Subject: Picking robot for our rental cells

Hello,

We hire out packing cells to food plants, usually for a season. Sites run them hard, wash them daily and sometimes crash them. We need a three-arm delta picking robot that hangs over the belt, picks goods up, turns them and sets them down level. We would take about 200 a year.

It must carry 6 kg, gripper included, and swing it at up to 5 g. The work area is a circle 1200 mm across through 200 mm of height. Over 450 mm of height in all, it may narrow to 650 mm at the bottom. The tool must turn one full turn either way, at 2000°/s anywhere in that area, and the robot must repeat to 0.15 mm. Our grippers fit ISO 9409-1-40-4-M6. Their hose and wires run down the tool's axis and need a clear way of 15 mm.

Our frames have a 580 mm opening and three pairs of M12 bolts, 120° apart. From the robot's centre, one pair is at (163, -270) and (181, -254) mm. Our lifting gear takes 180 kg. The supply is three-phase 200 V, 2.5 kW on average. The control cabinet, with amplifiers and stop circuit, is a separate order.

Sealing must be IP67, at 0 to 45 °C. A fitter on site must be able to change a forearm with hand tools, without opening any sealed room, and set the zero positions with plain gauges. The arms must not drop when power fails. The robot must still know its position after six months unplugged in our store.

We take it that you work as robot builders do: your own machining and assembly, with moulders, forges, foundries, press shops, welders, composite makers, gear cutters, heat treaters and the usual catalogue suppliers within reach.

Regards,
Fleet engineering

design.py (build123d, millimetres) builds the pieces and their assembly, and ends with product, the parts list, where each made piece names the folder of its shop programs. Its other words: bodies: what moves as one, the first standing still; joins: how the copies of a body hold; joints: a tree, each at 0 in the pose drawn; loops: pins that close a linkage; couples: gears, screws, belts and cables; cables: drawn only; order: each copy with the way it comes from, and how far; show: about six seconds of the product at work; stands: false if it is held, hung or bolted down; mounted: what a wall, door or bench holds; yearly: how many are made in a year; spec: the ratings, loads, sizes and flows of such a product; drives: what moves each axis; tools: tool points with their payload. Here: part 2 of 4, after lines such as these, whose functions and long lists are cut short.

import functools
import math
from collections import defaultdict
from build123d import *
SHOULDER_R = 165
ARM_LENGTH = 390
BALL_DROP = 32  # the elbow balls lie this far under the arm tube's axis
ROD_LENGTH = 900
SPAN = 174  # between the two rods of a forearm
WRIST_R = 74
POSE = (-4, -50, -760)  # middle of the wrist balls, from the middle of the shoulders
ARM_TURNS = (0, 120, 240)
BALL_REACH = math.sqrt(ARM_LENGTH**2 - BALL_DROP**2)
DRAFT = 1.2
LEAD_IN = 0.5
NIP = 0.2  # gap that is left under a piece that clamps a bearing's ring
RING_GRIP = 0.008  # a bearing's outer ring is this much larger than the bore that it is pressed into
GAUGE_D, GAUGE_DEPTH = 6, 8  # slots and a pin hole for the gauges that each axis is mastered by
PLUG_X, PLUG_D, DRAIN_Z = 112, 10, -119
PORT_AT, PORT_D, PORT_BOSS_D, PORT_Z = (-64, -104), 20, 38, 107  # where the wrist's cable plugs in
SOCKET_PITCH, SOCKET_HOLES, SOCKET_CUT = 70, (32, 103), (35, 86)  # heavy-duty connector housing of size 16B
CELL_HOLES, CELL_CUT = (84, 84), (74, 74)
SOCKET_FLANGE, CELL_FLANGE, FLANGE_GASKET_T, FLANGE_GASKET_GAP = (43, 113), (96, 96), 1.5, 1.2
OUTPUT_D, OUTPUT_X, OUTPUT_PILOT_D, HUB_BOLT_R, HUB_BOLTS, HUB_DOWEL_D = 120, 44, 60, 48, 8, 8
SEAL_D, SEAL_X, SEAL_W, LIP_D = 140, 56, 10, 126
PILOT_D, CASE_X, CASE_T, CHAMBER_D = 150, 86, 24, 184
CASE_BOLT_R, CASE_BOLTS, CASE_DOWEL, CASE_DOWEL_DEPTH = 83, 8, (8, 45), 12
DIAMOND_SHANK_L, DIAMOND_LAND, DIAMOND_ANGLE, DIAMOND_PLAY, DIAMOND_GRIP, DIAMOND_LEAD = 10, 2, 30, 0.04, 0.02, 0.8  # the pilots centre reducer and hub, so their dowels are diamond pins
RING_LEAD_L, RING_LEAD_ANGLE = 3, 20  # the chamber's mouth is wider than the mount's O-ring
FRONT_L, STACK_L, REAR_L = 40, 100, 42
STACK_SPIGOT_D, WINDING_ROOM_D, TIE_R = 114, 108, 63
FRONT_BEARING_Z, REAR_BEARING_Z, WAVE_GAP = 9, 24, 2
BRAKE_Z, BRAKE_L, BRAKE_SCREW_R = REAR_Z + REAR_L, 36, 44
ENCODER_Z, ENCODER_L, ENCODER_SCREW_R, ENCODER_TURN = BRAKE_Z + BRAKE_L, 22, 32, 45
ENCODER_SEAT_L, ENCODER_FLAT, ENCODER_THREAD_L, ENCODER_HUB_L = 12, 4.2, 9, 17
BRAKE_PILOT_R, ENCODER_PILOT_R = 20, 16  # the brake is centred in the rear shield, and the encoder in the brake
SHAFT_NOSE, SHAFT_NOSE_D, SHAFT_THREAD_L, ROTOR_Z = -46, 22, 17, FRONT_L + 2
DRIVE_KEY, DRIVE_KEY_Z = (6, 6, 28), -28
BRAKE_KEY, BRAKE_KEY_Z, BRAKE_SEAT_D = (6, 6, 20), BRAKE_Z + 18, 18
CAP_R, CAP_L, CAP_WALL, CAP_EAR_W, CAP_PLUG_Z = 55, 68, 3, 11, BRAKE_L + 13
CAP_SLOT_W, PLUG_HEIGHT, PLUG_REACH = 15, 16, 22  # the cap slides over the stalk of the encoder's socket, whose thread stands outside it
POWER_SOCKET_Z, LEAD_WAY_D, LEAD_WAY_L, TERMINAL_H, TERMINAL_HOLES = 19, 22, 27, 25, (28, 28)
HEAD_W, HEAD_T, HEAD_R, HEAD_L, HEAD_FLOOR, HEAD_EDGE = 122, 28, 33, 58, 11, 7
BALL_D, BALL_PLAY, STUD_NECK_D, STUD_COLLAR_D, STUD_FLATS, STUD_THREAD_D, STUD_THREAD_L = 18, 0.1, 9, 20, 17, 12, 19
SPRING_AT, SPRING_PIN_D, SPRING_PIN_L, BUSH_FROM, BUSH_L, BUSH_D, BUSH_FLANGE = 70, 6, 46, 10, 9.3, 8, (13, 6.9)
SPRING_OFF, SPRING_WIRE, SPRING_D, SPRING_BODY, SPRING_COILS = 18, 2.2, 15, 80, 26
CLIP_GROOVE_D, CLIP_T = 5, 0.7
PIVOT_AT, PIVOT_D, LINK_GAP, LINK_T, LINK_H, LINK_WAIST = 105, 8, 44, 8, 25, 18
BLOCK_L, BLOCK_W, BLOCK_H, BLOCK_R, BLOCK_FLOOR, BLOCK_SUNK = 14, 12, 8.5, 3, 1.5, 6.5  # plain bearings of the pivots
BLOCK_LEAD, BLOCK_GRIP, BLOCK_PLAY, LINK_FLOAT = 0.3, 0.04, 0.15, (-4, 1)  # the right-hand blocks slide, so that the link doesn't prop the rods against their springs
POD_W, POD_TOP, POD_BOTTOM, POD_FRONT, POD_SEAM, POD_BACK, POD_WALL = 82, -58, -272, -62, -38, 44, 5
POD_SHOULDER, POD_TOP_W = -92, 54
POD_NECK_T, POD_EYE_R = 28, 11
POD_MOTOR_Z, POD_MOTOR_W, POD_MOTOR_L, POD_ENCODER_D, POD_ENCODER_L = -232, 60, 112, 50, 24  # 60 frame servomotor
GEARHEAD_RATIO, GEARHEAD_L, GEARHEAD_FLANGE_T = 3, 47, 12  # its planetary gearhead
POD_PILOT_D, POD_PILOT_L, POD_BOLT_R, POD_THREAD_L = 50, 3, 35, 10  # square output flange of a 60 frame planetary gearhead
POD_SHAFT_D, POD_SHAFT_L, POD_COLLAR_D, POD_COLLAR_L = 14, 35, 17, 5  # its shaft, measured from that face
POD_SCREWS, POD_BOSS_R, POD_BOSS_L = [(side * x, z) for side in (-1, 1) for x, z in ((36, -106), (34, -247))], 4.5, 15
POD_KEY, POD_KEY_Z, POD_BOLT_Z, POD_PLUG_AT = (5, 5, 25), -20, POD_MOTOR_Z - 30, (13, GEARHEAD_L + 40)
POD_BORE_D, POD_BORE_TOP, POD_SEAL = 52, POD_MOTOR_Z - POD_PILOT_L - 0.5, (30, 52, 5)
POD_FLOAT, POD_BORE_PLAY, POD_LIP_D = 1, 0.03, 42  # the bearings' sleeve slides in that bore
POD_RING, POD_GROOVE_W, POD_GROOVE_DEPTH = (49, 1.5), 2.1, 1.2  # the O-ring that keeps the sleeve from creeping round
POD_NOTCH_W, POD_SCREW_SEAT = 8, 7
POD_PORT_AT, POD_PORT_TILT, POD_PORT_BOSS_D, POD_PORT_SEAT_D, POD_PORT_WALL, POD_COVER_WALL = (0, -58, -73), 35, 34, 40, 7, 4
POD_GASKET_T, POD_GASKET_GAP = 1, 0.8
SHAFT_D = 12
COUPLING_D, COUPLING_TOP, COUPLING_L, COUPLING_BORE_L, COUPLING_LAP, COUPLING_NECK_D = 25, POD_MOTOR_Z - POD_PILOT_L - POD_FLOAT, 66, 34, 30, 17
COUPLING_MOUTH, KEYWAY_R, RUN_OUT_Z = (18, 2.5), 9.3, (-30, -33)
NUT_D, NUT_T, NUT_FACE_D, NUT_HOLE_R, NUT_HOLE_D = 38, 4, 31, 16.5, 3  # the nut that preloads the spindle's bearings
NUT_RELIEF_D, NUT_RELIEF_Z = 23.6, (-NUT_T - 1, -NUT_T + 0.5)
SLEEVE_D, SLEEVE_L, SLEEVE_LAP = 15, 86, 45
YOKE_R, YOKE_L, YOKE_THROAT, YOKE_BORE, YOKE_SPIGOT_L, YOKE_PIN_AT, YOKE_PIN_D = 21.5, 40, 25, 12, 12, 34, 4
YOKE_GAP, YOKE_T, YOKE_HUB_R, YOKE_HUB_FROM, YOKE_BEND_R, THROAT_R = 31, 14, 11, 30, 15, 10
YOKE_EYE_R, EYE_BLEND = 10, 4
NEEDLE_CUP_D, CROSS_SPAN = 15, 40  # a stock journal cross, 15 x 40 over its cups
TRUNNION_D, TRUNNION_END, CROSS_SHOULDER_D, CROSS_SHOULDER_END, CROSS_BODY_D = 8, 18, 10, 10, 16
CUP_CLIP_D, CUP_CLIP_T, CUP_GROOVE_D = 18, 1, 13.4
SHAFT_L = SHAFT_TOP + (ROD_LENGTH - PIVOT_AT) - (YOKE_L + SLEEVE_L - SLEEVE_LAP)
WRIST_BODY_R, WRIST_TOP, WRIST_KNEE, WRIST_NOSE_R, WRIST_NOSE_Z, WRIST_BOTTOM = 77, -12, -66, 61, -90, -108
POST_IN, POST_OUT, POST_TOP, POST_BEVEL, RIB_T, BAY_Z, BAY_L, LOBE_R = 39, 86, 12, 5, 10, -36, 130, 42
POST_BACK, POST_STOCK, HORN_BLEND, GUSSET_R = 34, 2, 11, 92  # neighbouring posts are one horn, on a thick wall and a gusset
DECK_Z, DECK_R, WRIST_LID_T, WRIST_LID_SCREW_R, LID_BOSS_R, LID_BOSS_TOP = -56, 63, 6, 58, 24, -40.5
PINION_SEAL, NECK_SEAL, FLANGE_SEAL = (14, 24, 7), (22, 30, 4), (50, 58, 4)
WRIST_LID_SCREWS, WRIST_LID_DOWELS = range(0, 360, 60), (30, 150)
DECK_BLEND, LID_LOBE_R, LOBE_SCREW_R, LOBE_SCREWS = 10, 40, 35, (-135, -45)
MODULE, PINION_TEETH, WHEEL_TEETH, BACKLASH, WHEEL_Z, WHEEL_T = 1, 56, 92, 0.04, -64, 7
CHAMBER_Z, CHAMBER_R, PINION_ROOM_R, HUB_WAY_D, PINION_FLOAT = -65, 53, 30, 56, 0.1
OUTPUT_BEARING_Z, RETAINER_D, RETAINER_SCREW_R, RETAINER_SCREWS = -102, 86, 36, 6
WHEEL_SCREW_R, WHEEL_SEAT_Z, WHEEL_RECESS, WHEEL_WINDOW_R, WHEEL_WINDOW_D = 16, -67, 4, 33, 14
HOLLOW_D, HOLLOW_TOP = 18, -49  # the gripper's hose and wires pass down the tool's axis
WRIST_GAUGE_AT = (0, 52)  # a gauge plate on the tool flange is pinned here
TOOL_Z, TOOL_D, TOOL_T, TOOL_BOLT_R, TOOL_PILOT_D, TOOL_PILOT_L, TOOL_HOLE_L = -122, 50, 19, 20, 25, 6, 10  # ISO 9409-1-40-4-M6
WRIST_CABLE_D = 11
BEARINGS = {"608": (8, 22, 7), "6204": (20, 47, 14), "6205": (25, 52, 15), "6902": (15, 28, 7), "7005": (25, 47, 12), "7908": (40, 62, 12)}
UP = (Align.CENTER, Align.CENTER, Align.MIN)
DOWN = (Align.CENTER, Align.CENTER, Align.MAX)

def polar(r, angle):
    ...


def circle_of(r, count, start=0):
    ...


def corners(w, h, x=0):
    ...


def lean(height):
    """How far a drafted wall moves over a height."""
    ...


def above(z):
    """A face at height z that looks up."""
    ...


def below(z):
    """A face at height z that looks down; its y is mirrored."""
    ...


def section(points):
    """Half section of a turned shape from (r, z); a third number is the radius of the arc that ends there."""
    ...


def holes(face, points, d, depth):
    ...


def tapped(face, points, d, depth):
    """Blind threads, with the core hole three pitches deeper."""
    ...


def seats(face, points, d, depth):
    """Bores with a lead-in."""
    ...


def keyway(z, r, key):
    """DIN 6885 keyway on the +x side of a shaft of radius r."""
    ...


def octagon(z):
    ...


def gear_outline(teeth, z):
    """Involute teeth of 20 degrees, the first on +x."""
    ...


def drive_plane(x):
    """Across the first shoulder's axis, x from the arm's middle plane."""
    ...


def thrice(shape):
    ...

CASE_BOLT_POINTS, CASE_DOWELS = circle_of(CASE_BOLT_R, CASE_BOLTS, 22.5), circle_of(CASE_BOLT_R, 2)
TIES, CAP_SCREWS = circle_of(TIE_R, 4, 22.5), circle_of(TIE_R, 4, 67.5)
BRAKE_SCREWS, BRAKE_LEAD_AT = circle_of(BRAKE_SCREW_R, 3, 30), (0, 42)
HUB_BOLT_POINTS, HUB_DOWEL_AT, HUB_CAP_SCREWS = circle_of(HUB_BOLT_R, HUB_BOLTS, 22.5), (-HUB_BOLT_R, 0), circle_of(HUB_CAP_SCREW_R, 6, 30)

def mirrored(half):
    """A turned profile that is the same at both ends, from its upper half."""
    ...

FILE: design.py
def make_pivot_block():
    """A blind plain bearing; its floor takes the pin's end thrust."""
    with BuildPart() as block:
        with BuildSketch():
            RectangleRounded(BLOCK_L, BLOCK_W, BLOCK_R)
        extrude(amount=BLOCK_H)
        chamfer(block.faces().sort_by(Axis.Z)[0].edges(), BLOCK_LEAD)
        seats(above(BLOCK_H), [(0, 0)], PIVOT_D, BLOCK_H - BLOCK_FLOOR)
    return block.part


# Motor pod and drive shaft


def pod_plane(y):
    """Parallel to the pod's seam, looking to the front; its y is the pod's z."""
    return Plane.XZ.offset(-y)


def pod_outline(y, inset=0):
    with BuildSketch(pod_plane(y)) as outline:
        right = [(POD_W / 2, POD_BOTTOM), (POD_W / 2, POD_SHOULDER), (POD_TOP_W / 2, POD_TOP)]
        Polygon(*right, *[(-x, z) for x, z in reversed(right)], align=None)
        for z, r in ((POD_BOTTOM, 24), (POD_SHOULDER, 70), (POD_TOP, 20)):
            fillet(outline.vertices().filter_by(lambda v: abs(v.Y - z) < 0.01), r)
        if inset:
            offset(amount=-inset)
    return outline.sketch


def pod_room(y):
    """The opening for the motor and its gearhead."""
    with BuildSketch(pod_plane(y)) as room:
        add(pod_plane(y).to_local_coords(pod_outline(y, POD_WALL)))
        with Locations((0, POD_MOTOR_Z + 3)):
            Rectangle(POD_W, -POD_MOTOR_Z, align=(Align.CENTER, Align.MIN), mode=Mode.INTERSECT)
        fillet(room.vertices().group_by(Axis.Y)[0], 5)
    return room.sketch


def pod_bosses(y):
    """The wall is thickened round the cover's upper screws."""
    with BuildSketch(pod_plane(y)) as bosses:
        for x, z in POD_SCREWS:
            if z > POD_MOTOR_Z:
                with Locations((x, z)):
                    Circle(POD_BOSS_R)
    return bosses.sketch


def pod_neck(y):
    with BuildSketch(pod_plane(y)) as neck:
        with BuildLine():
            x, z = polar(POD_EYE_R, 6)
            ThreePointArc((-x, z), (0, POD_EYE_R), (x, z))
            Polyline((x, z), (17.5, POD_TOP - 5), (-17.5, POD_TOP - 5), (-x, z))
        make_face()
    return neck.sketch


@functools.cache
def pod_casting():
    with BuildPart() as pod:
        extrude(pod_outline(POD_SEAM), amount=POD_SEAM - POD_BACK, taper=DRAFT)
        fillet(pod.faces().sort_by(Axis.Y)[-1].edges(), 16)
        extrude(pod_neck(POD_SEAM), amount=POD_SEAM - POD_NECK_T / 2, taper=DRAFT)
        with BuildPart(mode=Mode.SUBTRACT) as room:
            extrude(pod_room(POD_SEAM), amount=POD_SEAM - POD_BACK + 8, taper=1.6)
            fillet(room.faces().sort_by(Axis.Y)[-1].edges(), 4)
        extrude(pod_bosses(POD_SEAM), amount=-POD_BOSS_L, taper=DRAFT)
    return pod.part


POD_BOLTS = circle_of(POD_BOLT_R, 4, 45)
POD_FACE_SLOT = (73, 16, 70)  # the milled face that the gearhead stands on: width, height, depth


def make_pod_housing():
    with BuildPart() as pod:
        add(pod_casting())
        with Locations((0, -POD_NECK_T / 2, POD_TOP)):
            Box(60, 40, 80, align=(Align.CENTER, Align.MAX, Align.MIN), mode=Mode.SUBTRACT)
        with BuildSketch(pod_plane(POD_SEAM)):
            with Locations((0, POD_MOTOR_Z + POD_FACE_SLOT[1] / 2)):
                SlotOverall(*POD_FACE_SLOT[:2])
        extrude(amount=-POD_FACE_SLOT[2], mode=Mode.SUBTRACT)
        holes(pod_plane(-POD_NECK_T / 2), [(0, 0)], PIVOT_D, POD_NECK_T)
        tapped(pod_plane(POD_SEAM), POD_SCREWS, 4, 10)
        holes(below(POD_BOTTOM), [(0, 0)], POD_BORE_D, POD_BORE_TOP - POD_BOTTOM)
        with Locations(below(POD_BOTTOM)):
            Cone(POD_BORE_D / 2, POD_BORE_D / 2 + RING_LEAD_L * math.tan(math.radians(RING_LEAD_ANGLE)), RING_LEAD_L, align=DOWN, mode=Mode.SUBTRACT)
        holes(above(POD_MOTOR_Z), [(0, 0)], POD_PILOT_D, POD_MOTOR_Z - POD_BORE_TOP)
        holes(below(POD_BOTTOM), POD_BOLTS, 5.5, POD_MOTOR_Z - POD_BOTTOM)
        holes(below(POD_BOTTOM), POD_BOLTS, 10, POD_BOLT_Z - POD_BOTTOM)
    return pod.part


POD_COVER_Y = POD_SEAM - POD_GASKET_GAP
POD_PORT_FACE = Plane(POD_PORT_AT, x_dir=(1, 0, 0), z_dir=(0, *polar(1, 180 - POD_PORT_TILT)))


def pod_cover_casting():
    depth = POD_COVER_Y - POD_FRONT
    with BuildPart() as cover:
        extrude(pod_outline(POD_COVER_Y), amount=depth, taper=DRAFT)
        fillet(cover.faces().sort_by(Axis.Y)[0].edges(), 16)
        with BuildPart():  # the socket's boss is drawn from the mould with the cover, and is round where its slanted face cuts it
            with BuildSketch(pod_plane(POD_COVER_Y)):
                with Locations((0, POD_PORT_AT[2])):
                    Ellipse(POD_PORT_BOSS_D / 2, POD_PORT_BOSS_D / 2 * math.cos(math.radians(POD_PORT_TILT)))
            extrude(amount=depth + POD_PORT_BOSS_D / 2, taper=DRAFT)
            split(bisect_by=POD_PORT_FACE.offset(2), keep=Keep.BOTTOM)
        with BuildPart(mode=Mode.SUBTRACT) as room:
            extrude(pod_outline(POD_COVER_Y, POD_COVER_WALL), amount=depth - POD_COVER_WALL, taper=2)
            fillet(room.faces().sort_by(Axis.Y)[0].edges(), 11.5)
            for x, z in POD_SCREWS:
                with BuildSketch(pod_plane(POD_COVER_Y)):
                    SlotCenterPoint((math.copysign(POD_W / 2 + 3, x), z), (x, z), 12)
                extrude(amount=depth, taper=-3, mode=Mode.SUBTRACT)
            split(bisect_by=POD_PORT_FACE.offset(-POD_PORT_WALL), keep=Keep.BOTTOM)
    return cover.part


def make_pod_cover():
    with BuildPart() as cover:
        add(pod_cover_casting())
        with Locations(POD_PORT_FACE):
            Cylinder(POD_PORT_SEAT_D / 2, 10, align=UP, mode=Mode.SUBTRACT)
        holes(POD_PORT_FACE, [(0, 0)], PORT_D, POD_PORT_WALL + 3)
        holes(pod_plane(POD_FRONT), POD_SCREWS, 4.5, POD_COVER_Y - POD_FRONT)
        with BuildSketch(pod_plane(POD_FRONT)):  # the screws lie in open notches
            for x, z in POD_SCREWS:
                SlotCenterPoint((math.copysign(POD_W / 2, x), z), (x, z), POD_NOTCH_W)
        extrude(amount=POD_FRONT + POD_SCREW_SEAT - POD_COVER_Y, mode=Mode.SUBTRACT)
    return cover.part


def make_pod_gasket():
    with BuildPart() as gasket:
        with BuildSketch():
            add(Plane.XZ.to_local_coords(pod_outline(0)))
            add(Plane.XZ.to_local_coords(pod_room(0)), mode=Mode.SUBTRACT)
            add(Plane.XZ.to_local_coords(pod_bosses(0)))
        extrude(amount=POD_GASKET_T)
        holes(above(POD_GASKET_T), POD_SCREWS, 4.5, POD_GASKET_T)
    return gasket.part


PAIR_TOP, PAIR_L = -NUT_T, 2 * BEARINGS["7005"][2]
PAIR_BOTTOM = PAIR_TOP - PAIR_L
POD_JOURNAL_R, POD_TRACK_R, POD_NECK_R, MOTOR_BORE_R = COUPLING_D / 2 + 0.005, POD_SEAL[0] / 2 - 0.01, COUPLING_NECK_D / 2, POD_SHAFT_D / 2 + 0.015

COUPLING = [(0, -COUPLING_L), (POD_NECK_R - 0.5, -COUPLING_L), (POD_NECK_R, 0.5 - COUPLING_L), (POD_NECK_R, -43), (POD_NECK_R + 3, -40, 3), (POD_TRACK_R - 0.6, -40), (POD_TRACK_R, -38.5), (POD_TRACK_R, PAIR_BOTTOM),
            (POD_JOURNAL_R, PAIR_BOTTOM), (POD_JOURNAL_R, NUT_RELIEF_Z[0]), *[(NUT_RELIEF_D / 2, z) for z in NUT_RELIEF_Z], (COUPLING_D / 2, NUT_RELIEF_Z[1]), (COUPLING_D / 2, -LEAD_IN), (COUPLING_D / 2 - LEAD_IN, 0), (0, 0)]
COUPLING_BORE = [(COUPLING_MOUTH[0] / 2, 0), (COUPLING_MOUTH[0] / 2, -COUPLING_MOUTH[1]), (MOTOR_BORE_R + LEAD_IN, -COUPLING_MOUTH[1]), (MOTOR_BORE_R, -COUPLING_MOUTH[1] - LEAD_IN), (MOTOR_BORE_R, RUN_OUT_Z[0])]
RUN_OUT = [(KEYWAY_R + 0.2, z) for z in RUN_OUT_Z]  # the keyway ends in this groove
BEARING_SLEEVE_L, BEARING_SLEEVE_R = POD_BORE_TOP - POD_FLOAT - COUPLING_TOP - PAIR_BOTTOM, (POD_BORE_D - POD_BORE_PLAY) / 2
PAIR_SEAT_R, POD_GROOVE_R, POD_GROOVE_Z = (BEARINGS["7005"][1] - RING_GRIP) / 2, POD_BORE_D / 2 - POD_GROOVE_DEPTH, [(PAIR_L + side * POD_GROOVE_W) / 2 for side in (-1, 1)]
BEARING_SLEEVE_OUTSIDE = [(BEARING_SLEEVE_R - LEAD_IN, 0), (BEARING_SLEEVE_R, LEAD_IN), (BEARING_SLEEVE_R, POD_GROOVE_Z[0]), *[(POD_GROOVE_R, z) for z in POD_GROOVE_Z], (BEARING_SLEEVE_R, POD_GROOVE_Z[1]),
                          (BEARING_SLEEVE_R, BEARING_SLEEVE_L - LEAD_IN), (BEARING_SLEEVE_R - LEAD_IN, BEARING_SLEEVE_L)]
BEARING_SLEEVE_INSIDE = [(POD_LIP_D / 2, BEARING_SLEEVE_L), (POD_LIP_D / 2, PAIR_L), (PAIR_SEAT_R, PAIR_L), (PAIR_SEAT_R, LEAD_IN), (PAIR_SEAT_R + LEAD_IN, 0)]
NUT_OUTSIDE, NUT_HOLES = [(NUT_FACE_D / 2, 0), (NUT_D / 2, 1), (NUT_D / 2, NUT_T)], circle_of(NUT_HOLE_R, 2)
SHAFT_END = [(0, -YOKE_SPIGOT_L), (YOKE_BORE / 2 - 0.52, -YOKE_SPIGOT_L), (YOKE_BORE / 2 - 0.02, 0.5 - YOKE_SPIGOT_L), (YOKE_BORE / 2 - 0.02, 0), (SLEEVE_D / 2, 0), (SLEEVE_D / 2, SLEEVE_L - 1), (SLEEVE_D / 2 - 0.6, SLEEVE_L), (0, SLEEVE_L)]


def make_shaft_coupling():
    """The pod's spindle: its pair of angular-contact bearings takes the pod's sway, so that the gearhead's keyed shaft carries only torque."""
    with BuildPart() as coupling:
        revolve(section([*COUPLING[:-1], *COUPLING_BORE, *RUN_OUT, (MOTOR_BORE_R, RUN_OUT_Z[1]), (MOTOR_BORE_R, -COUPLING_BORE_L), (0, -COUPLING_BORE_L)]), Axis.Z)
        holes(below(-COUPLING_L), [(0, 0)], SHAFT_D + 0.1, COUPLING_LAP)
        Box(KEYWAY_R, POD_KEY[0], -RUN_OUT_Z[0], align=(Align.MIN, Align.CENTER, Align.MAX), mode=Mode.SUBTRACT)
    return coupling.part


def make_bearing_sleeve():
    """Both outer rings are pressed into it, so that they carry the pod's moment as one piece and still float along the pod's bore."""
    with BuildPart() as sleeve:
        revolve(section(BEARING_SLEEVE_OUTSIDE + BEARING_SLEEVE_INSIDE), Axis.Z)
    return sleeve.part


def make_spindle_nut():
    """It bears on the inner ring only, and is turned by a pin spanner."""
    with BuildPart() as nut:
        revolve(section([(COUPLING_D / 2, 0), *NUT_OUTSIDE, (COUPLING_D / 2, NUT_T)]), Axis.Z)
        holes(above(NUT_T), NUT_HOLES, NUT_HOLE_D, NUT_T)
    return nut.part


def make_drive_shaft():
    """Solid, of quenched and tempered bar: it holds the pod in line with the rods, so it is bent as it turns."""
    with BuildPart() as shaft:
        with BuildSketch():
            Circle(SHAFT_D / 2)
        extrude(amount=SHAFT_L)
    return shaft.part


def make_shaft_end():
    with BuildPart() as end:
        revolve(section(SHAFT_END), Axis.Z)
        holes(above(SLEEVE_L), [(0, 0)], SHAFT_D + 0.1, SLEEVE_LAP)
        holes(Plane.XZ.offset(YOKE_BORE / 2), [(0, YOKE_PIN_AT - YOKE_L)], YOKE_PIN_D, YOKE_BORE)
    return end.part


YOKE_BEND_Z = YOKE_THROAT - THROAT_R
YOKE = [(0, -YOKE_EYE_R), (YOKE_R, -YOKE_EYE_R), (YOKE_R, YOKE_BEND_Z), (YOKE_HUB_R, YOKE_BEND_Z + math.sqrt(YOKE_BEND_R**2 - (YOKE_HUB_R + YOKE_BEND_R - YOKE_R) ** 2), -YOKE_BEND_R), (YOKE_HUB_R, YOKE_L - 0.5), (YOKE_HUB_R - 0.5, YOKE_L), (0, YOKE_L)]


def make_joint_yoke():
    """Half of the universal joint, narrow and deep enough to turn bent by 75 degrees: the trunnions lie along x, the hub toward +z."""
    with BuildPart() as yoke:
        revolve(section(YOKE), Axis.Z)
        with BuildSketch(Plane.YZ) as side:
            Circle(YOKE_EYE_R)
            Rectangle(YOKE_T, YOKE_L, align=(Align.CENTER, Align.MIN))
            fillet(side.vertices().filter_by_position(Axis.Y, 1, YOKE_EYE_R), EYE_BLEND)
            with Locations((0, YOKE_HUB_FROM)):
                Rectangle(3 * YOKE_R, YOKE_L, align=(Align.CENTER, Align.MIN))
        extrude(amount=YOKE_R + 1, both=True, mode=Mode.INTERSECT)
        with BuildSketch(Plane.XZ):
            RectangleRounded(YOKE_GAP, 2 * YOKE_THROAT, THROAT_R)
        extrude(amount=YOKE_R, both=True, mode=Mode.SUBTRACT)
        holes(Plane.YZ.offset(YOKE_R), [(0, 0)], NEEDLE_CUP_D, 2 * YOKE_R)
        seats(above(YOKE_L), [(0, 0)], YOKE_BORE, YOKE_SPIGOT_L + 0.5)
        holes(Plane.XZ.offset(YOKE_HUB_R), [(0, YOKE_PIN_AT)], YOKE_PIN_D, 2 * YOKE_HUB_R)
    return yoke.part


# Wrist


def egg(z, r, lobe_at):
    """A circle drawn out toward the front, round the pinion."""
    a = math.degrees(math.acos((WRIST_BODY_R - LOBE_R) / WRIST_R))
    lobe_r = r - lobe_at * math.cos(math.radians(a))
    x, y = polar(r, a - 90)
    u, v = polar(lobe_r, a - 90)
    with BuildSketch(above(z)) as outline:
        with BuildLine():
            ThreePointArc((x, y), (0, r), (-x, y))
            Line((-x, y), (-u, v - lobe_at))
            ThreePointArc((-u, v - lobe_at), (0, -lobe_at - lobe_r), (u, v - lobe_at))
            Line((u, v - lobe_at), (x, y))
        make_face()
    return outline.sketch


def horn_outline():
    """The right-hand front post and its neighbour, blended into one; they mirror each other about the line between two arms."""
    side = HEAD_W / 2 + POST_STOCK
    post = [(POST_IN - POST_STOCK, -POST_BACK), (POST_IN - POST_STOCK, -POST_OUT), (side, -POST_OUT)]
    neighbour = [tuple(Vector(-x, y).rotate(Axis.Z, ARM_TURNS[1]))[:2] for x, y in reversed(post)]
    crotch = (side, -side / math.tan(math.radians(ARM_TURNS[1] / 2)))
    with BuildSketch(above(WRIST_TOP)) as horn:
        Polygon(*post, crotch, *neighbour, align=None)
        fillet(horn.vertices().filter_by(lambda v: math.hypot(v.X, v.Y) > POST_OUT), 3)
        fillet(horn.vertices().sort_by_distance(crotch)[0], HORN_BLEND)
    return horn.sketch


def wrist_casting(stock=0):
    deck_r, knee_r = WRIST_BODY_R - lean(WRIST_TOP - DECK_Z), WRIST_BODY_R - lean(WRIST_TOP - WRIST_KNEE)
    with BuildPart() as gusset:
        extrude(horn_outline(), amount=BAY_Z - WRIST_TOP, taper=DRAFT)
        with Locations((0, 0, BAY_Z)):
            Cone(deck_r, GUSSET_R, WRIST_TOP - BAY_Z, align=UP, mode=Mode.INTERSECT)
    with BuildPart() as horn:
        extrude(horn_outline(), amount=POST_TOP - WRIST_TOP, taper=DRAFT)
        for turn in ARM_TURNS[:2]:
            with BuildSketch(Plane.YZ.rotated((0, 0, turn))):  # the sockets swing past this edge
                Polygon((-POST_OUT, POST_TOP - POST_BEVEL), (POST_BEVEL - POST_OUT, POST_TOP), (-POST_OUT, POST_TOP), align=None)
            extrude(amount=HEAD_W, both=True, mode=Mode.SUBTRACT)
    with BuildPart() as ribs:
        for side in (-1, 1):
            rib = []
            for z, out, inset in ((WRIST_TOP, POST_OUT - 1, 0), (-42, POST_OUT - 4, 0.7), (WRIST_KNEE, 58, 1.3)):
                with BuildSketch(above(z), mode=Mode.PRIVATE) as row:
                    with Locations((side * (POST_IN + RIB_T / 2 + 1), -(out + 50) / 2)):
                        RectangleRounded(RIB_T - 2 * inset, out - 50, 3.5)
                rib.append(row.sketch)
            loft(rib, ruled=True)
    with BuildPart() as wrist:
        loft([egg(DECK_Z, deck_r, WRIST_R), egg(WRIST_KNEE, knee_r, WRIST_R), egg(WRIST_NOSE_Z, WRIST_NOSE_R, 5)], ruled=True)
        with Locations((0, 0, DECK_Z)):
            Cone(deck_r, WRIST_BODY_R, WRIST_TOP - DECK_Z, align=UP)
        with Locations((0, 0, WRIST_NOSE_Z)):
            Cone(WRIST_NOSE_R - lean(WRIST_NOSE_Z - WRIST_BOTTOM + stock), WRIST_NOSE_R, WRIST_NOSE_Z - WRIST_BOTTOM + stock, align=DOWN)
        for shape in (horn, gusset, ribs):
            add(thrice(shape.part))
    return wrist.part


def bay(z):
    """The gap between the two posts of a forearm."""
    with BuildSketch(above(z)) as gap:
        Rectangle(2 * POST_IN, BAY_L, align=(Align.CENTER, Align.MAX))
    return gap.sketch


def deck_room(z):
    """The cup above the gear lid, open to the front for the universal joint."""
    with BuildSketch(above(z)) as room:
        Circle(DECK_R)
        add(bay(0))
        fillet(room.vertices().filter_by_position(Axis.Y, -DECK_R, -1), DECK_BLEND)
    return room.sketch


def gear_room(z):
    with BuildSketch(above(z)) as room:
        Circle(CHAMBER_R)
        with Locations((0, -WRIST_R)):
            Circle(PINION_ROOM_R)
    return room.sketch


WRIST_LID_POINTS = [polar(WRIST_LID_SCREW_R, a) for a in WRIST_LID_SCREWS] + [(x, y - WRIST_R) for x, y in (polar(LOBE_SCREW_R, a) for a in LOBE_SCREWS)]
WRIST_DOWEL_POINTS = [polar(WRIST_LID_SCREW_R, a) for a in WRIST_LID_DOWELS]
POST_SPOT_D = 36
POST_FACES = [Rot(0, 0, turn) * Plane((side * HEAD_W / 2, -WRIST_R, 0), x_dir=(0, 1, 0), z_dir=(side, 0, 0)).location for turn in ARM_TURNS for side in (-1, 1)]
RETAINER_POINTS = circle_of(RETAINER_SCREW_R, RETAINER_SCREWS)
PINION_FOOT = CHAMBER_Z - BEARINGS["608"][2]
FOOT_RELIEF_D, FOOT_RELIEF_Z = 18, PINION_FOOT - 0.5


def make_wrist_housing():
    with BuildPart() as wrist:
        add(wrist_casting())
        extrude(deck_room(DECK_Z), amount=POST_TOP - DECK_Z, mode=Mode.SUBTRACT)
        for gap in thrice(bay(BAY_Z))[1:]:
            extrude(gap, amount=POST_TOP - BAY_Z, mode=Mode.SUBTRACT)
        extrude(gear_room(DECK_Z), amount=CHAMBER_Z - DECK_Z, mode=Mode.SUBTRACT)
        seats(below(WRIST_BOTTOM), [(0, 0)], RETAINER_D + 0.1, OUTPUT_BEARING_Z + NIP - WRIST_BOTTOM)
        seats(below(OUTPUT_BEARING_Z + NIP), [(0, 0)], BEARINGS["7908"][1], 2 * BEARINGS["7908"][2] - NIP)
        holes(above(CHAMBER_Z), [(0, 0)], HUB_WAY_D, CHAMBER_Z - BEARING_TOP)
        seats(above(CHAMBER_Z), [(0, -WRIST_R)], BEARINGS["608"][1], CHAMBER_Z - PINION_FOOT + PINION_FLOAT)
        holes(above(CHAMBER_Z), [(0, -WRIST_R)], FOOT_RELIEF_D, CHAMBER_Z - FOOT_RELIEF_Z)
        holes(above(WRIST_BOTTOM + GAUGE_DEPTH), [WRIST_GAUGE_AT], GAUGE_D, GAUGE_DEPTH)
        tapped(below(OUTPUT_BEARING_Z + NIP), RETAINER_POINTS, 4, 8)
        tapped(above(DECK_Z), WRIST_LID_POINTS, 4, 8)
        holes(above(DECK_Z), WRIST_DOWEL_POINTS, 4, 7)
        for face in POST_FACES:
            with Locations(face):
                Cylinder(POST_SPOT_D / 2, 3, align=UP, mode=Mode.SUBTRACT)
            holes(face, [(0, 0)], STUD_THREAD_D, HEAD_W / 2 - POST_IN)
    return wrist.part


def wrist_lid_outline(z):
    """It fills the cup, and runs out between the front posts to a round end over the pinion."""
    with BuildSketch(above(z)) as outline:
        with Locations((0, -WRIST_R / 2)):
            SlotCenterToCenter(WRIST_R, 2 * LID_LOBE_R, rotation=90)
        Rectangle(2 * POST_IN - 2, 4 * WRIST_R, mode=Mode.INTERSECT)
        Circle(DECK_R - 0.3)
        fillet(outline.vertices().filter_by_position(Axis.Y, -DECK_R, -1), DECK_BLEND)
    return outline.sketch


def make_wrist_lid():
    with BuildPart() as lid:
        extrude(wrist_lid_outline(0), amount=WRIST_LID_T)
        with Locations((0, -WRIST_R)):
            Cylinder(LID_BOSS_R, LID_BOSS_TOP - DECK_Z, align=UP)
        seats(below(0), [(0, WRIST_R)], BEARINGS["6902"][1] - RING_GRIP, BEARINGS["6902"][2])
        seats(above(LID_BOSS_TOP - DECK_Z), [(0, -WRIST_R)], PINION_SEAL[1], LID_BOSS_TOP - DECK_Z)
        seats(above(WRIST_LID_T), [(0, 0)], *NECK_SEAL[1:])
        holes(above(WRIST_LID_T), [(0, 0)], NECK_SEAL[0] + 2, WRIST_LID_T)
        holes(above(WRIST_LID_T), WRIST_LID_POINTS, 4.5, WRIST_LID_T)
        holes(above(WRIST_LID_T), WRIST_DOWEL_POINTS, 4.02, WRIST_LID_T)
    return lid.part


PINION_TIP_R, WHEEL_TIP_R = MODULE * (PINION_TEETH / 2 + 1), MODULE * (WHEEL_TEETH / 2 + 1)
PINION_Z, PINION_T = WHEEL_Z - 0.5, WHEEL_T + 1
PINION_LOWER = [(0, PINION_FOOT), (3.505, PINION_FOOT), (4.005, PINION_FOOT + 0.5), (4.005, CHAMBER_Z), (5.5, CHAMBER_Z), (5.5, PINION_Z), (PINION_TIP_R, PINION_Z)]
JOURNAL_R, JOURNAL_TOP, STEM_R = BEARINGS["6902"][0] / 2 + 0.005, DECK_Z + BEARINGS["6902"][2], PINION_SEAL[0] / 2 - 0.01
PINION_UPPER = [(PINION_TIP_R, PINION_Z + PINION_T), (9, PINION_Z + PINION_T), (9, DECK_Z), (JOURNAL_R, DECK_Z), (JOURNAL_R, JOURNAL_TOP), (STEM_R, JOURNAL_TOP + 1), (STEM_R, -YOKE_L - 1), (STEM_R - 0.4, -YOKE_L),
                (YOKE_BORE / 2 - 0.02, -YOKE_L), (YOKE_BORE / 2 - 0.02, YOKE_SPIGOT_L - 0.5 - YOKE_L), (YOKE_BORE / 2 - 0.52, YOKE_SPIGOT_L - YOKE_L), (0, YOKE_SPIGOT_L - YOKE_L)]
BEARING_TOP = OUTPUT_BEARING_Z + 2 * BEARINGS["7908"][2]
SPINDLE_R, HOLLOW_NECK_R, WHEEL_TOP = BEARINGS["7908"][0] / 2, NECK_SEAL[0] / 2, WHEEL_Z + WHEEL_T
WHEEL_OUTSIDE = [(SPINDLE_R + 3, BEARING_TOP), (SPINDLE_R + 3, WHEEL_Z - 1), (SPINDLE_R + 4, WHEEL_Z, 1), (WHEEL_TIP_R, WHEEL_Z), (WHEEL_TIP_R, WHEEL_TOP)]
WHEEL_BACK = [(WHEEL_SCREW_R + 4.5, WHEEL_TOP), (WHEEL_SCREW_R + 4.5, WHEEL_TOP - WHEEL_RECESS), (HOLLOW_NECK_R + 0.5, WHEEL_TOP - WHEEL_RECESS)]
WHEEL_INSIDE = [(HOLLOW_NECK_R + 0.5, WHEEL_SEAT_Z + NIP), (SPINDLE_R, WHEEL_SEAT_Z + NIP), (SPINDLE_R, BEARING_TOP + 0.5), (SPINDLE_R + 0.5, BEARING_TOP)]
WHEEL_SCREWS, WHEEL_DOWELS, WHEEL_WINDOWS = circle_of(WHEEL_SCREW_R, 3), [polar(WHEEL_SCREW_R, a) for a in (60, 300)], circle_of(WHEEL_WINDOW_R, 8)


def make_wrist_pinion():
    """It runs in a bearing on each side of its teeth."""
    with BuildPart() as pinion:
        revolve(section(PINION_LOWER + PINION_UPPER), Axis.Z)
        extrude(gear_outline(PINION_TEETH, PINION_FOOT), amount=-PINION_FOOT, dir=(0, 0, 1), mode=Mode.INTERSECT)
        holes(Plane.XZ.offset(YOKE_BORE / 2), [(0, -YOKE_PIN_AT)], YOKE_PIN_D, YOKE_BORE)
    return pinion.part


def make_wrist_wheel():
    with BuildPart() as wheel:
        revolve(section(WHEEL_OUTSIDE + WHEEL_BACK + WHEEL_INSIDE), Axis.Z)
        extrude(gear_outline(WHEEL_TEETH, BEARING_TOP), amount=WHEEL_TOP - BEARING_TOP, dir=(0, 0, 1), mode=Mode.INTERSECT)
        holes(above(WHEEL_TOP), WHEEL_WINDOWS, WHEEL_WINDOW_D, WHEEL_T)
        holes(above(WHEEL_TOP), WHEEL_SCREWS, 4.5, WHEEL_TOP - WHEEL_SEAT_Z)
        holes(above(WHEEL_TOP), WHEEL_DOWELS, 4.03, WHEEL_TOP - WHEEL_SEAT_Z)
    return wheel.part


TOOL_R, TOOL_TOP = TOOL_D / 2 - 0.02, TOOL_Z + TOOL_T
FLANGE_OUTSIDE = [(TOOL_R - 0.5, TOOL_Z), (TOOL_R, TOOL_Z + 0.5), (TOOL_R, TOOL_TOP - 1.5), (TOOL_R - 0.7, TOOL_TOP), (SPINDLE_R + 2.5, TOOL_TOP), (SPINDLE_R + 2.5, OUTPUT_BEARING_Z),
                  (SPINDLE_R + 0.005, OUTPUT_BEARING_Z), (SPINDLE_R + 0.005, BEARING_TOP - 0.5), (SPINDLE_R - 0.01, BEARING_TOP), (SPINDLE_R - 0.01, WHEEL_SEAT_Z - 0.5), (SPINDLE_R - 0.51, WHEEL_SEAT_Z),
                  (HOLLOW_NECK_R, WHEEL_SEAT_Z), (HOLLOW_NECK_R, HOLLOW_TOP - 1.5), (HOLLOW_NECK_R - 0.6, HOLLOW_TOP)]
FLANGE_INSIDE = [(HOLLOW_D / 2 + 0.5, HOLLOW_TOP), (HOLLOW_D / 2, HOLLOW_TOP - 0.5), (HOLLOW_D / 2, TOOL_Z + TOOL_PILOT_L), (TOOL_PILOT_D / 2, TOOL_Z + TOOL_PILOT_L), (TOOL_PILOT_D / 2, TOOL_Z + 0.5), (TOOL_PILOT_D / 2 + 0.5, TOOL_Z)]
TOOL_BOLTS, TOOL_DOWEL_AT = circle_of(TOOL_BOLT_R, 4, 45), (-TOOL_BOLT_R, 0)


def make_tool_flange():
    with BuildPart() as flange:
        revolve(section(FLANGE_OUTSIDE + FLANGE_INSIDE), Axis.Z)
        tapped(below(TOOL_Z), TOOL_BOLTS, 6, TOOL_HOLE_L)
        holes(below(TOOL_Z), [TOOL_DOWEL_AT], 6, TOOL_HOLE_L)
        tapped(above(WHEEL_SEAT_Z), WHEEL_SCREWS, 4, 8)
        holes(above(WHEEL_SEAT_Z), WHEEL_DOWELS, 4, 7)
    return flange.part


RETAINER_T = OUTPUT_BEARING_Z - WRIST_BOTTOM
RETAINER_OUTSIDE = [(RETAINER_D / 2, 0), (RETAINER_D / 2, RETAINER_T - 0.6), (RETAINER_D / 2 - 0.6, RETAINER_T)]
RETAINER_INSIDE = [(FLANGE_SEAL[1] / 2 - 1.5, RETAINER_T), (FLANGE_SEAL[1] / 2 - 1.5, FLANGE_SEAL[2]), (FLANGE_SEAL[1] / 2, FLANGE_SEAL[2]), (FLANGE_SEAL[1] / 2, 0.5), (FLANGE_SEAL[1] / 2 + 0.5, 0)]


def make_bearing_retainer():
    with BuildPart() as ring:
        revolve(section(RETAINER_OUTSIDE + RETAINER_INSIDE), Axis.Z)
        holes(above(RETAINER_T), RETAINER_POINTS, 4.5, RETAINER_T)
    return ring.part


# Bought parts, drawn by their outsides


def make_ring(bore, outside, width):
    with BuildPart() as ring:
        revolve(section([(bore / 2, 0), (outside / 2, 0), (outside / 2, width), (bore / 2, width)]), Axis.Z)
    return ring.part


def make_bearing(size, inner):
    bore, outside, width = BEARINGS[size]
    play, seat = (0, bore / 2) if inner else (0.05, outside / 2)
    land, crest = (bore / 2 + share * (outside - bore) / 2 + play for share in (0.32, 0.24))
    low, high = 0.4 * width + play, 0.6 * width - play
    with BuildPart() as ring:
        revolve(section([(seat, 0), (land, 0), (land, low), (crest, low), (crest, high), (land, high), (land, width), (seat, width)]), Axis.Z)
    return ring.part


def make_lip_seal(bore, outside, width):
    r, big = bore / 2, outside / 2
    with BuildPart() as seal:
        revolve(section([(r + 0.4, 0), (big + 0.1, 0), (big + 0.1, width), (big - 1.2, width), (big - 1.2, 1.5), (r + 1.5, 1.5), (r + 1.5, 0.8 * width), (r - 0.2, 0.7 * width)]), Axis.Z)
    return seal.part


def make_o_ring(bore, cord):
    with BuildPart() as ring:
        Torus((bore + cord) / 2, cord / 2)
    return ring.part


def make_wave_washer():
    """Three waves, at the height that they are pressed to."""
    rise = (WAVE_GAP - 0.5) / 2
    with BuildPart() as washer:
        for start in range(0, 360, 120):
            with BuildLine(mode=Mode.PRIVATE) as rims:
                for r in (20, 23.25):
                    slopes = [(*polar(1, start + a + 90), 0) for a in (0, 120)]
                    Spline(*[(*polar(r, start + a), rise * (1 - math.cos(math.radians(3 * a)))) for a in range(0, 121, 10)], tangents=slopes)
            add(Solid.extrude(Face.make_surface_from_curves(*rims.edges()), (0, 0, 0.5)))
    return washer.part


def make_washer_screw(d, length, washer_d, washer_t):
    """A socket head screw on its captive washer, whose underside is z = 0."""
    with BuildPart() as screw:
        with Locations((0, 0, washer_t)):
            add(make_screw("ISO4762", d, length))
        Cylinder(washer_d / 2, washer_t, align=UP)
    return screw.part


def make_screw(standard, d, length):
    with BuildPart() as screw:
        Cylinder(d / 2, length, align=DOWN)
        if standard == "ISO4017":
            with BuildSketch():
                RegularPolygon({5: 4, 6: 5}[d], 6, major_radius=False)
            extrude(amount={5: 3.5, 6: 4}[d])
            return screw.part
        top = {"ISO4762": d, "ISO7380": 0.55 * d}[standard]
        if standard == "ISO4762":
            Cylinder({3: 5.5, 4: 7, 5: 8.5, 6: 10, 8: 13, 10: 16}[d] / 2, top, align=UP)
        if standard == "ISO7380":
            revolve(section([(0, 0), (0.95 * d, 0), (0.4 * d, top, -d), (0, top)]), Axis.Z)
        with BuildSketch(above(top)):
            RegularPolygon(d * (0.4 if top == d else 0.27), 6, major_radius=False)
        extrude(amount=-0.45 * d, mode=Mode.SUBTRACT)
    return screw.part


def make_dowel(d, length):
    with BuildPart() as pin:
        Cylinder(d / 2, length, align=UP)
    return pin.part


def make_diamond_pin(d, length):
    """A round shank, and a head that is relieved to two lands: it locates along y and gives way along x."""
    shank, head, slope = (d + DIAMOND_GRIP) / 2, (d - DIAMOND_PLAY) / 2, math.tan(math.radians(DIAMOND_ANGLE))
    tip = math.sqrt(head**2 - DIAMOND_LAND**2 / 4) + DIAMOND_LAND / 2 / slope
    with BuildPart() as pin:
        revolve(section([(0, 0), (shank - DIAMOND_LEAD, 0), (shank, DIAMOND_LEAD), (shank, DIAMOND_SHANK_L), (head, DIAMOND_SHANK_L), (head, length - DIAMOND_LEAD), (head - DIAMOND_LEAD, length), (0, length)]), Axis.Z)
        with BuildSketch(above(DIAMOND_SHANK_L)):
            Circle(d)
            Polygon((tip * slope, 0), (0, tip), (-tip * slope, 0), (0, -tip), align=None, mode=Mode.SUBTRACT)
        extrude(amount=length - DIAMOND_SHANK_L, mode=Mode.SUBTRACT)
    return pin.part


def make_key(width, height, length):
    with BuildPart() as key:
        with BuildSketch(Plane((-height / 2 - 0.5, 0, 0), x_dir=(0, 0, 1), z_dir=(1, 0, 0))):
            SlotOverall(length, width)
        extrude(amount=height)
    return key.part


def make_e_clip():
    with BuildPart() as clip:
        add(make_ring(CLIP_GROOVE_D, 11, CLIP_T))
        with Locations((4, 0, 0)):
            Box(8, 4.1, 2 * CLIP_T, mode=Mode.SUBTRACT)
    return clip.part


def make_oil_plug():
    with BuildPart() as plug:
        Cylinder(PLUG_D / 2, 8, align=DOWN)
        Cylinder(7, 3, align=UP)
        with BuildSketch(above(3)):
            RegularPolygon(5, 6, major_radius=False)
        extrude(amount=5)
    return plug.part


def make_level_plug():
    with BuildPart() as plug:
        Cylinder(PLUG_D / 2, 8, align=DOWN)
        with BuildSketch():
            RegularPolygon(2.5, 6, major_radius=False)
        extrude(amount=-4, mode=Mode.SUBTRACT)
    return plug.part


def make_joint_cross():
    r, shoulder = TRUNNION_D / 2, CROSS_SHOULDER_D / 2
    with BuildPart() as trunnions:
        revolve(section(mirrored([(shoulder, CROSS_SHOULDER_END), (r, CROSS_SHOULDER_END), (r, TRUNNION_END - 0.5), (r - 0.5, TRUNNION_END), (0, TRUNNION_END)])), Axis.Z)
    with BuildPart() as cross:
        Sphere(CROSS_BODY_D / 2)
        with Locations(Plane.YZ, Plane.XZ):
            add(trunnions.part)
    return cross.part


def make_needle_cup():
    """A closed cup with its needles and, on the cross's shoulder, its seal; z runs outward from the middle of the cross."""
    r, needles, lip, floor, mouth = NEEDLE_CUP_D / 2 + 0.006, TRUNNION_D / 2 + 0.015, CROSS_SHOULDER_D / 2 + 0.02, TRUNNION_END + 0.03, CROSS_SHOULDER_END + 0.5
    groove = [(r, YOKE_GAP / 2), (CUP_GROOVE_D / 2, YOKE_GAP / 2), (CUP_GROOVE_D / 2, YOKE_GAP / 2 - CUP_CLIP_T), (r, YOKE_GAP / 2 - CUP_CLIP_T)]
    with BuildPart() as cup:
        revolve(section([(0, CROSS_SPAN / 2), (r - 0.5, CROSS_SPAN / 2), (r, CROSS_SPAN / 2 - 0.5), *groove, (r, mouth), (r - 1, mouth - 2), (lip, mouth - 2), (lip, mouth), (needles, mouth), (needles, floor), (0, floor)]), Axis.Z)
    return cup.part


def make_cup_clip():
    with BuildPart() as clip:
        add(make_ring(CUP_GROOVE_D, CUP_CLIP_D, CUP_CLIP_T))
        Box(CUP_CLIP_D, CUP_GROOVE_D - 1, 4 * CUP_CLIP_T, align=(Align.MIN, Align.CENTER, Align.CENTER), mode=Mode.SUBTRACT)
    return clip.part


SOCKET_TAIL, SOCKET_NUT_H, SOCKET_NOSE_L, HYBRID_PLUG_L = 8, 3, 9, 22


def make_hybrid_socket():
    with BuildPart() as socket_body:
        Cylinder(PORT_D / 2, SOCKET_TAIL, align=DOWN)
        Cylinder(PORT_D / 2, SOCKET_NUT_H + SOCKET_NOSE_L, align=UP)
        with BuildSketch():
            RegularPolygon(12, 6, major_radius=False)
        extrude(amount=SOCKET_NUT_H)
    return socket_body.part


def make_hybrid_plug():
    with BuildPart() as plug:
        revolve(section([(0, 0), (11.5, 0), (11.5, HYBRID_PLUG_L - 6), (7.5, HYBRID_PLUG_L, -8), (0, HYBRID_PLUG_L)]), Axis.Z)
        with BuildSketch(above(3)):
            RegularPolygon(12, 6, major_radius=False)
        extrude(amount=10)
        holes(below(0), [(0, 0)], PORT_D, SOCKET_NOSE_L)
    return plug.part


def make_hose_clip():
    with BuildPart() as clip:
        with BuildSketch(Plane.YZ):
            with Locations((13, 7.2)):
                Circle(7.2)
            with Locations((4, 1)):
                Rectangle(18, 2)
            with Locations((13, 7.2)):
                Circle(WRIST_CABLE_D / 2 + 0.2, mode=Mode.SUBTRACT)
        extrude(amount=6, both=True)
        holes(above(2), [(0, 0)], 4.5, 2)
    return clip.part


def make_earth_lug():
    with BuildPart() as lug:
        Cylinder(5, 1, align=UP)
        with Locations((8, 0, 0)):
            Box(10, 5, 1, align=UP)
        with Locations((14, 0, 2.5)):
            Box(9, 5, 5)
        holes(above(1), [(0, 0)], 5.3, 1)
    return lug.part

def make_connector():
    """Bulkhead housing with its insert and two locking levers."""
    with BuildPart() as housing:
        with BuildSketch():
            RectangleRounded(*SOCKET_FLANGE, 4)
        extrude(amount=4)
        with BuildSketch():
            RectangleRounded(43, 93, 5)
        extrude(amount=29)
        Box(SOCKET_CUT[0] - 2, SOCKET_CUT[1] - 8, 18, align=DOWN)
        with Locations((0, 0, 29)):
            Box(36, 86, 6, align=DOWN, mode=Mode.SUBTRACT)
        with Locations((0, 0, 23)):
            Box(30, 70, 12, align=UP)
        for side in (-1, 1):
            with BuildSketch(Plane.YZ.offset(21.5), Plane.YZ.offset(-24)):
                SlotCenterPoint((side * 42, 26), (side * 28, 14), 10)
            extrude(amount=2.5)
            with Locations((0, side * 43.5, 31)):
                Cylinder(3.5, 54, rotation=(0, 90, 0))
        holes(above(4), corners(*SOCKET_HOLES), 4.5, 4)
    return housing.part


def make_battery_case():
    with BuildPart() as case:
        with BuildSketch():
            RectangleRounded(*CELL_FLANGE, 4)
        extrude(amount=4)
        with BuildSketch():
            RectangleRounded(CELL_CUT[0] - 1, CELL_CUT[1] - 1, 8)
        extrude(amount=-55)
        extrude(case.faces().sort_by(Axis.Z)[0], amount=-79)
        with Locations((0, 0, 24)):
            Cylinder(9, 9, align=UP)
        holes(above(4), corners(*CELL_HOLES), 4.5, 4)
    return case.part


def make_flange_gasket(size, opening, screws):
    with BuildPart() as gasket:
        with BuildSketch():
            RectangleRounded(*size, 4)
            RectangleRounded(*opening, 3, mode=Mode.SUBTRACT)
        extrude(amount=FLANGE_GASKET_T)
        holes(above(FLANGE_GASKET_T), corners(*screws), 4.5, FLANGE_GASKET_T)
    return gasket.part


def make_reducer_case():
    with BuildPart() as case:
        rear, nose, r = CASE_X + CASE_T, PILOT_D / 2 - 0.02, PILOT_D / 2 - 0.01
        revolve(section([(60.2, SEAL_X + SEAL_W + 0.5), (nose - 1, SEAL_X + SEAL_W + 0.5), (nose, SEAL_X + SEAL_W + 1.5), (nose, CASE_X), (91, CASE_X), (91, rear), (r, rear), (r, rear + 10), (r - 1, rear + 11), (60.2, rear + 11), (60.2, rear + 4.1), (68.1, rear + 4.1), (68.1, CASE_X - 10.1), (60.2, CASE_X - 10.1)]), Axis.Z)
        holes(above(rear), CASE_BOLT_POINTS, 9, CASE_T)
        holes(above(rear), CASE_DOWELS, CASE_DOWEL[0] + 0.03, CASE_T)
    return case.part


def make_reducer_output():
    with BuildPart() as output:
        rear, r, pilot = CASE_X + CASE_T, OUTPUT_D / 2, OUTPUT_PILOT_D / 2
        # The nose has the lead-in of DIN 3760 for the seal's lip
        revolve(section([(0, OUTPUT_X + 5), (pilot, OUTPUT_X + 5), (pilot, OUTPUT_X), (r - 2.75, OUTPUT_X), (r, OUTPUT_X + 8), (r, CASE_X - 10), (68, CASE_X - 10), (68, rear + 4), (r, rear + 4), (r, rear + 10), (19.5, rear + 10), (19.5, 103), (13.2, 103), (13.2, 72), (0, 72)]), Axis.Z)
        holes(below(OUTPUT_X), HUB_BOLT_POINTS, 10, 22)
        holes(below(OUTPUT_X), [HUB_DOWEL_AT], HUB_DOWEL_D, 10)
    return output.part


def hub_keyway(r, key, z0, z1):
    with Locations((r, 0, z0)):
        Box(key[1] - 0.6, key[0], z1 - z0, align=UP, mode=Mode.SUBTRACT)


def make_input_gear():
    with BuildPart() as gear:
        revolve(section([(4.5, SHAFT_NOSE - 20), (13, SHAFT_NOSE - 20), (13, SHAFT_NOSE - 4), (SHAFT_NOSE_D / 2 + 1, SHAFT_NOSE - 0.5), (19, SHAFT_NOSE - 0.5), (19, -11.5), (SHAFT_NOSE_D / 2, -11.5), (SHAFT_NOSE_D / 2, SHAFT_NOSE), (4.5, SHAFT_NOSE)]), Axis.Z)
        hub_keyway(SHAFT_NOSE_D / 2, DRIVE_KEY, SHAFT_NOSE + 3, -11.5)
    return gear.part


def make_stator():
    with BuildPart() as stator:
        extrude(octagon(0), amount=STACK_L)
        for face in (above(STACK_L), below(0)):
            holes(face, [(0, 0)], STACK_SPIGOT_D, 3)
        with Locations((0, 0, STACK_L / 2)):
            Cylinder(52, STACK_L + 28)
            fillet([e for e in stator.edges().filter_by(GeomType.CIRCLE) if abs(e.center().Z - STACK_L / 2) > STACK_L / 2 + 1], 6)
            Cylinder(35, 2 * STACK_L, mode=Mode.SUBTRACT)
        holes(above(STACK_L), TIES, 6.6, STACK_L)
    return stator.part


ENCODER_SCREWS = circle_of(ENCODER_SCREW_R, 2)


def make_brake_body():
    with BuildPart() as brake:
        bore, pilot = ENCODER_PILOT_R, BRAKE_PILOT_R - 0.01
        revolve(section([(bore, -1.8), (pilot - 0.3, -1.8), (pilot, -1.5), (pilot, 0), (50, 0), (50, BRAKE_L), (bore, BRAKE_L), (bore, 11.2), (37.5, 11.2), (37.5, 5.8), (bore, 5.8)]), Axis.Z)
        holes(above(BRAKE_L), BRAKE_SCREWS, 5.5, BRAKE_L)
        holes(above(BRAKE_L), ENCODER_SCREWS, 3, 8)
    return brake.part


def make_brake_disc():
    with BuildPart() as disc:
        revolve(section([(9, 2), (15.5, 2), (15.5, 6), (37, 6), (37, 11), (15.5, 11), (15.5, 32), (9, 32)]), Axis.Z)
        hub_keyway(BRAKE_SEAT_D / 2, BRAKE_KEY, 2, 32)
    return disc.part


ENCODER_SOCKET = Plane((*polar(CAP_R, ENCODER_TURN), CAP_PLUG_Z - BRAKE_L), x_dir=(0, 0, -1), z_dir=(*polar(1, ENCODER_TURN), 0))


def make_encoder_body():
    with BuildPart() as encoder:
        with Locations(ENCODER_SOCKET):
            Cylinder(CAP_SLOT_W / 2 - 0.5, CAP_R - 26, align=DOWN)
            Cylinder(6, 8, align=UP)
        pilot = ENCODER_PILOT_R - 0.01
        revolve(section([(10, 0), (10, -3), (pilot - 0.5, -3), (pilot, -2.5), (pilot, 0), (36, 0), (36, 3), (28, 3), (28, ENCODER_L), (4, ENCODER_L), (4, 18), (8.2, 18), (8.2, 11.2), (22.5, 11.2), (22.5, 8.8), (8.2, 8.8), (8.2, 0)]), Axis.Z)
        holes(above(3), ENCODER_SCREWS, 3.4, 3)
    return encoder.part


def make_encoder_disc():
    """A screw in the shaft's end draws its closed hub against the shaft's shoulder."""
    floor = ENCODER_SEAT_L + 0.5
    with BuildPart() as disc:
        revolve(section([(5, -1), (8, -1), (8, 9), (22, 9), (22, 11), (8, 11), (8, ENCODER_HUB_L), (2.25, ENCODER_HUB_L), (2.25, floor), (5, floor)]), Axis.Z)
        with Locations((ENCODER_FLAT + 1.02, 0, floor)):
            Box(2, 6, ENCODER_SEAT_L, align=DOWN)
    return disc.part


def make_power_socket():
    """A socket on a terminal housing: the leads' crimped contacts click into it, and their slack folds away inside."""
    with BuildPart() as socket_body:
        with BuildSketch():
            RectangleRounded(*[pitch + 8 for pitch in TERMINAL_HOLES], 4)
        extrude(amount=3)
        Cylinder(14, TERMINAL_H, align=UP)
        Cylinder(10, TERMINAL_H + 10, align=UP)
        holes(below(0), [(0, 0)], LEAD_WAY_D, TERMINAL_H - 4)
        holes(above(3), corners(*TERMINAL_HOLES), 3.4, 3)
    return socket_body.part


def make_angled_plug(thread_d, thread_l, d, height, reach):
    """A keyed plug with a coupling nut; its cable leaves along +x."""
    with BuildPart() as plug:
        Cylinder(d / 2, height, align=UP)
        with Locations((0, 0, height)):
            Box(d + 1, d + 1, d - 2)
            Cylinder(d / 2 - 2, reach, rotation=(0, 90, 0), align=UP)
        holes(below(0), [(0, 0)], thread_d, thread_l)
    return plug.part


POD_PLUG_FACES = [Plane((side * POD_PLUG_AT[0], -POD_MOTOR_W / 2, POD_PLUG_AT[1]), x_dir=(0, 0, 1), z_dir=(0, -1, 0)).location for side in (1, -1)]
CARRIER_D, CARRIER_Z, MAGNET_D, MAGNET_Z = 36, (20, 30), 30, (GEARHEAD_L + 12, GEARHEAD_L + 60)


def make_wrist_motor():
    """Motor and gearhead are sold as one, with the sun wheel on the rotor's shaft; z = 0 is the gearhead's face."""
    with BuildPart() as motor:
        with BuildSketch() as flange:
            Rectangle(POD_MOTOR_W, POD_MOTOR_W)
            chamfer(flange.vertices(), 3)
        extrude(amount=GEARHEAD_FLANGE_T)
        chamfer(motor.faces().sort_by(Axis.Z)[0].edges(), 1.5)
        with BuildSketch(above(GEARHEAD_L)) as frame:
            Rectangle(POD_MOTOR_W, POD_MOTOR_W)
            chamfer(frame.vertices(), 5)
        extrude(amount=POD_MOTOR_L - POD_ENCODER_L)
        Cylinder(POD_ENCODER_D / 2, GEARHEAD_L + POD_MOTOR_L, align=UP)
        chamfer(motor.faces().sort_by(Axis.Z)[-1].edges(), 3)
        with Locations((0, 0, GEARHEAD_FLANGE_T)):
            Cylinder(POD_MOTOR_W / 2 - 0.1, GEARHEAD_L - GEARHEAD_FLANGE_T, align=UP)
        Cylinder(POD_PILOT_D / 2 - 0.01, POD_PILOT_L, align=DOWN)
        chamfer(motor.faces().sort_by(Axis.Z)[0].edges(), 0.5)
        with Locations(*POD_PLUG_FACES):
            Cylinder(6, 8, align=UP)
        for d, (z0, z1) in ((POD_COLLAR_D, (-POD_COLLAR_L, CARRIER_Z[0])), (CARRIER_D, CARRIER_Z), (POD_SHAFT_D, (CARRIER_Z[1], MAGNET_Z[0])), (MAGNET_D, MAGNET_Z)):
            holes(above(z1 + 0.05), [(0, 0)], d + 0.1, z1 - z0 + 0.1)
        holes(below(0), POD_BOLTS, 5, POD_THREAD_L)
    return motor.part


def make_gearhead_output():
    with BuildPart() as output:
        r, collar, carrier = POD_SHAFT_D / 2, POD_COLLAR_D / 2, CARRIER_D / 2
        revolve(section([(0, -POD_SHAFT_L), (r - 1, -POD_SHAFT_L), (r, 1 - POD_SHAFT_L), (r, -POD_COLLAR_L), (collar, -POD_COLLAR_L), (collar, CARRIER_Z[0]), (carrier, CARRIER_Z[0]), (carrier, CARRIER_Z[1]), (0, CARRIER_Z[1])]), Axis.Z)
        keyway(POD_KEY_Z, POD_SHAFT_D / 2, POD_KEY)
    return output.part


def make_wrist_rotor():
    with BuildPart() as rotor:
        r, magnets, sun = POD_SHAFT_D / 2, MAGNET_D / 2, CARRIER_Z[1] + 0.5
        revolve(section([(0, sun), (r, sun), (r, MAGNET_Z[0]), (magnets, MAGNET_Z[0]), (magnets, MAGNET_Z[1]), (0, MAGNET_Z[1])]), Axis.Z)
    return rotor.part


EYE_R = BUSH_D / 2 - 0.03 + SPRING_WIRE / 2


def make_spring():
    """A close-wound tension spring with long legs and an eye at each end; z runs from one pin to the other."""
    start, r, wire = (SPAN - SPRING_BODY) / 2, SPRING_D / 2, SPRING_WIRE / 2
    step = SPRING_BODY / SPRING_COILS
    crests = [p for i in range(SPRING_COILS) for p in ((r - 0.6, start + i * step), (r, start + (i + 0.5) * step))]
    with BuildPart() as spring:
        revolve(section([(r - SPRING_WIRE, start), *crests, (r - 0.6, SPAN - start), (r - SPRING_WIRE, SPAN - start)]), Axis.Z)
        for z, side in ((0, 1), (SPAN, -1)):
            with Locations((0, 0, z)):
                Torus(EYE_R, wire, rotation=(90, 0, 0))
            with Locations((side * (EYE_R + 0.3), 0, z + side * (start / 2 + 1))):
                Cylinder(wire - 0.1, start + 2)
    return spring.part




def lift_for(turn, wrist):
    """How far the arm on that side stands above level when the wrist is at that place."""
    ball = Vector(wrist).rotate(Axis.Z, -turn)
    out = WRIST_R - ball.Y - SHOULDER_R
    reach = math.hypot(out, ball.Z)
    return math.degrees(math.atan2(ball.Z, out) + math.acos((reach**2 + ARM_LENGTH**2 + ball.X**2 - ROD_LENGTH**2) / (2 * ARM_LENGTH * reach)))


def frame(origin, x, z):
    return Plane(origin, x_dir=x - z * x.dot(z), z_dir=z).location


def point(place, *xyz):
    return list((place * Pos(*xyz)).position)


def way(place, *xyz):
    return list((place * Pos(*xyz)).position - place.position)


LIFTS = [lift_for(turn, POSE) for turn in ARM_TURNS]
BASE = Pos(0, 0, -POSE[2] - TOOL_Z)
WRIST = BASE * Pos(POSE)
DRIVES = [BASE * Rot(0, 0, turn) * drive_plane(0).location for turn in ARM_TURNS]
ARMS = [drive * Rot(0, 0, -lift - math.degrees(math.asin(BALL_DROP / ARM_LENGTH))) for drive, lift in zip(DRIVES, LIFTS)]
ACROSS = [Vector(way(drive, 0, 0, 1)) for drive in DRIVES]
ELBOWS = [Vector(point(arm, -BALL_REACH, -BALL_DROP, 0)) for arm in ARMS]
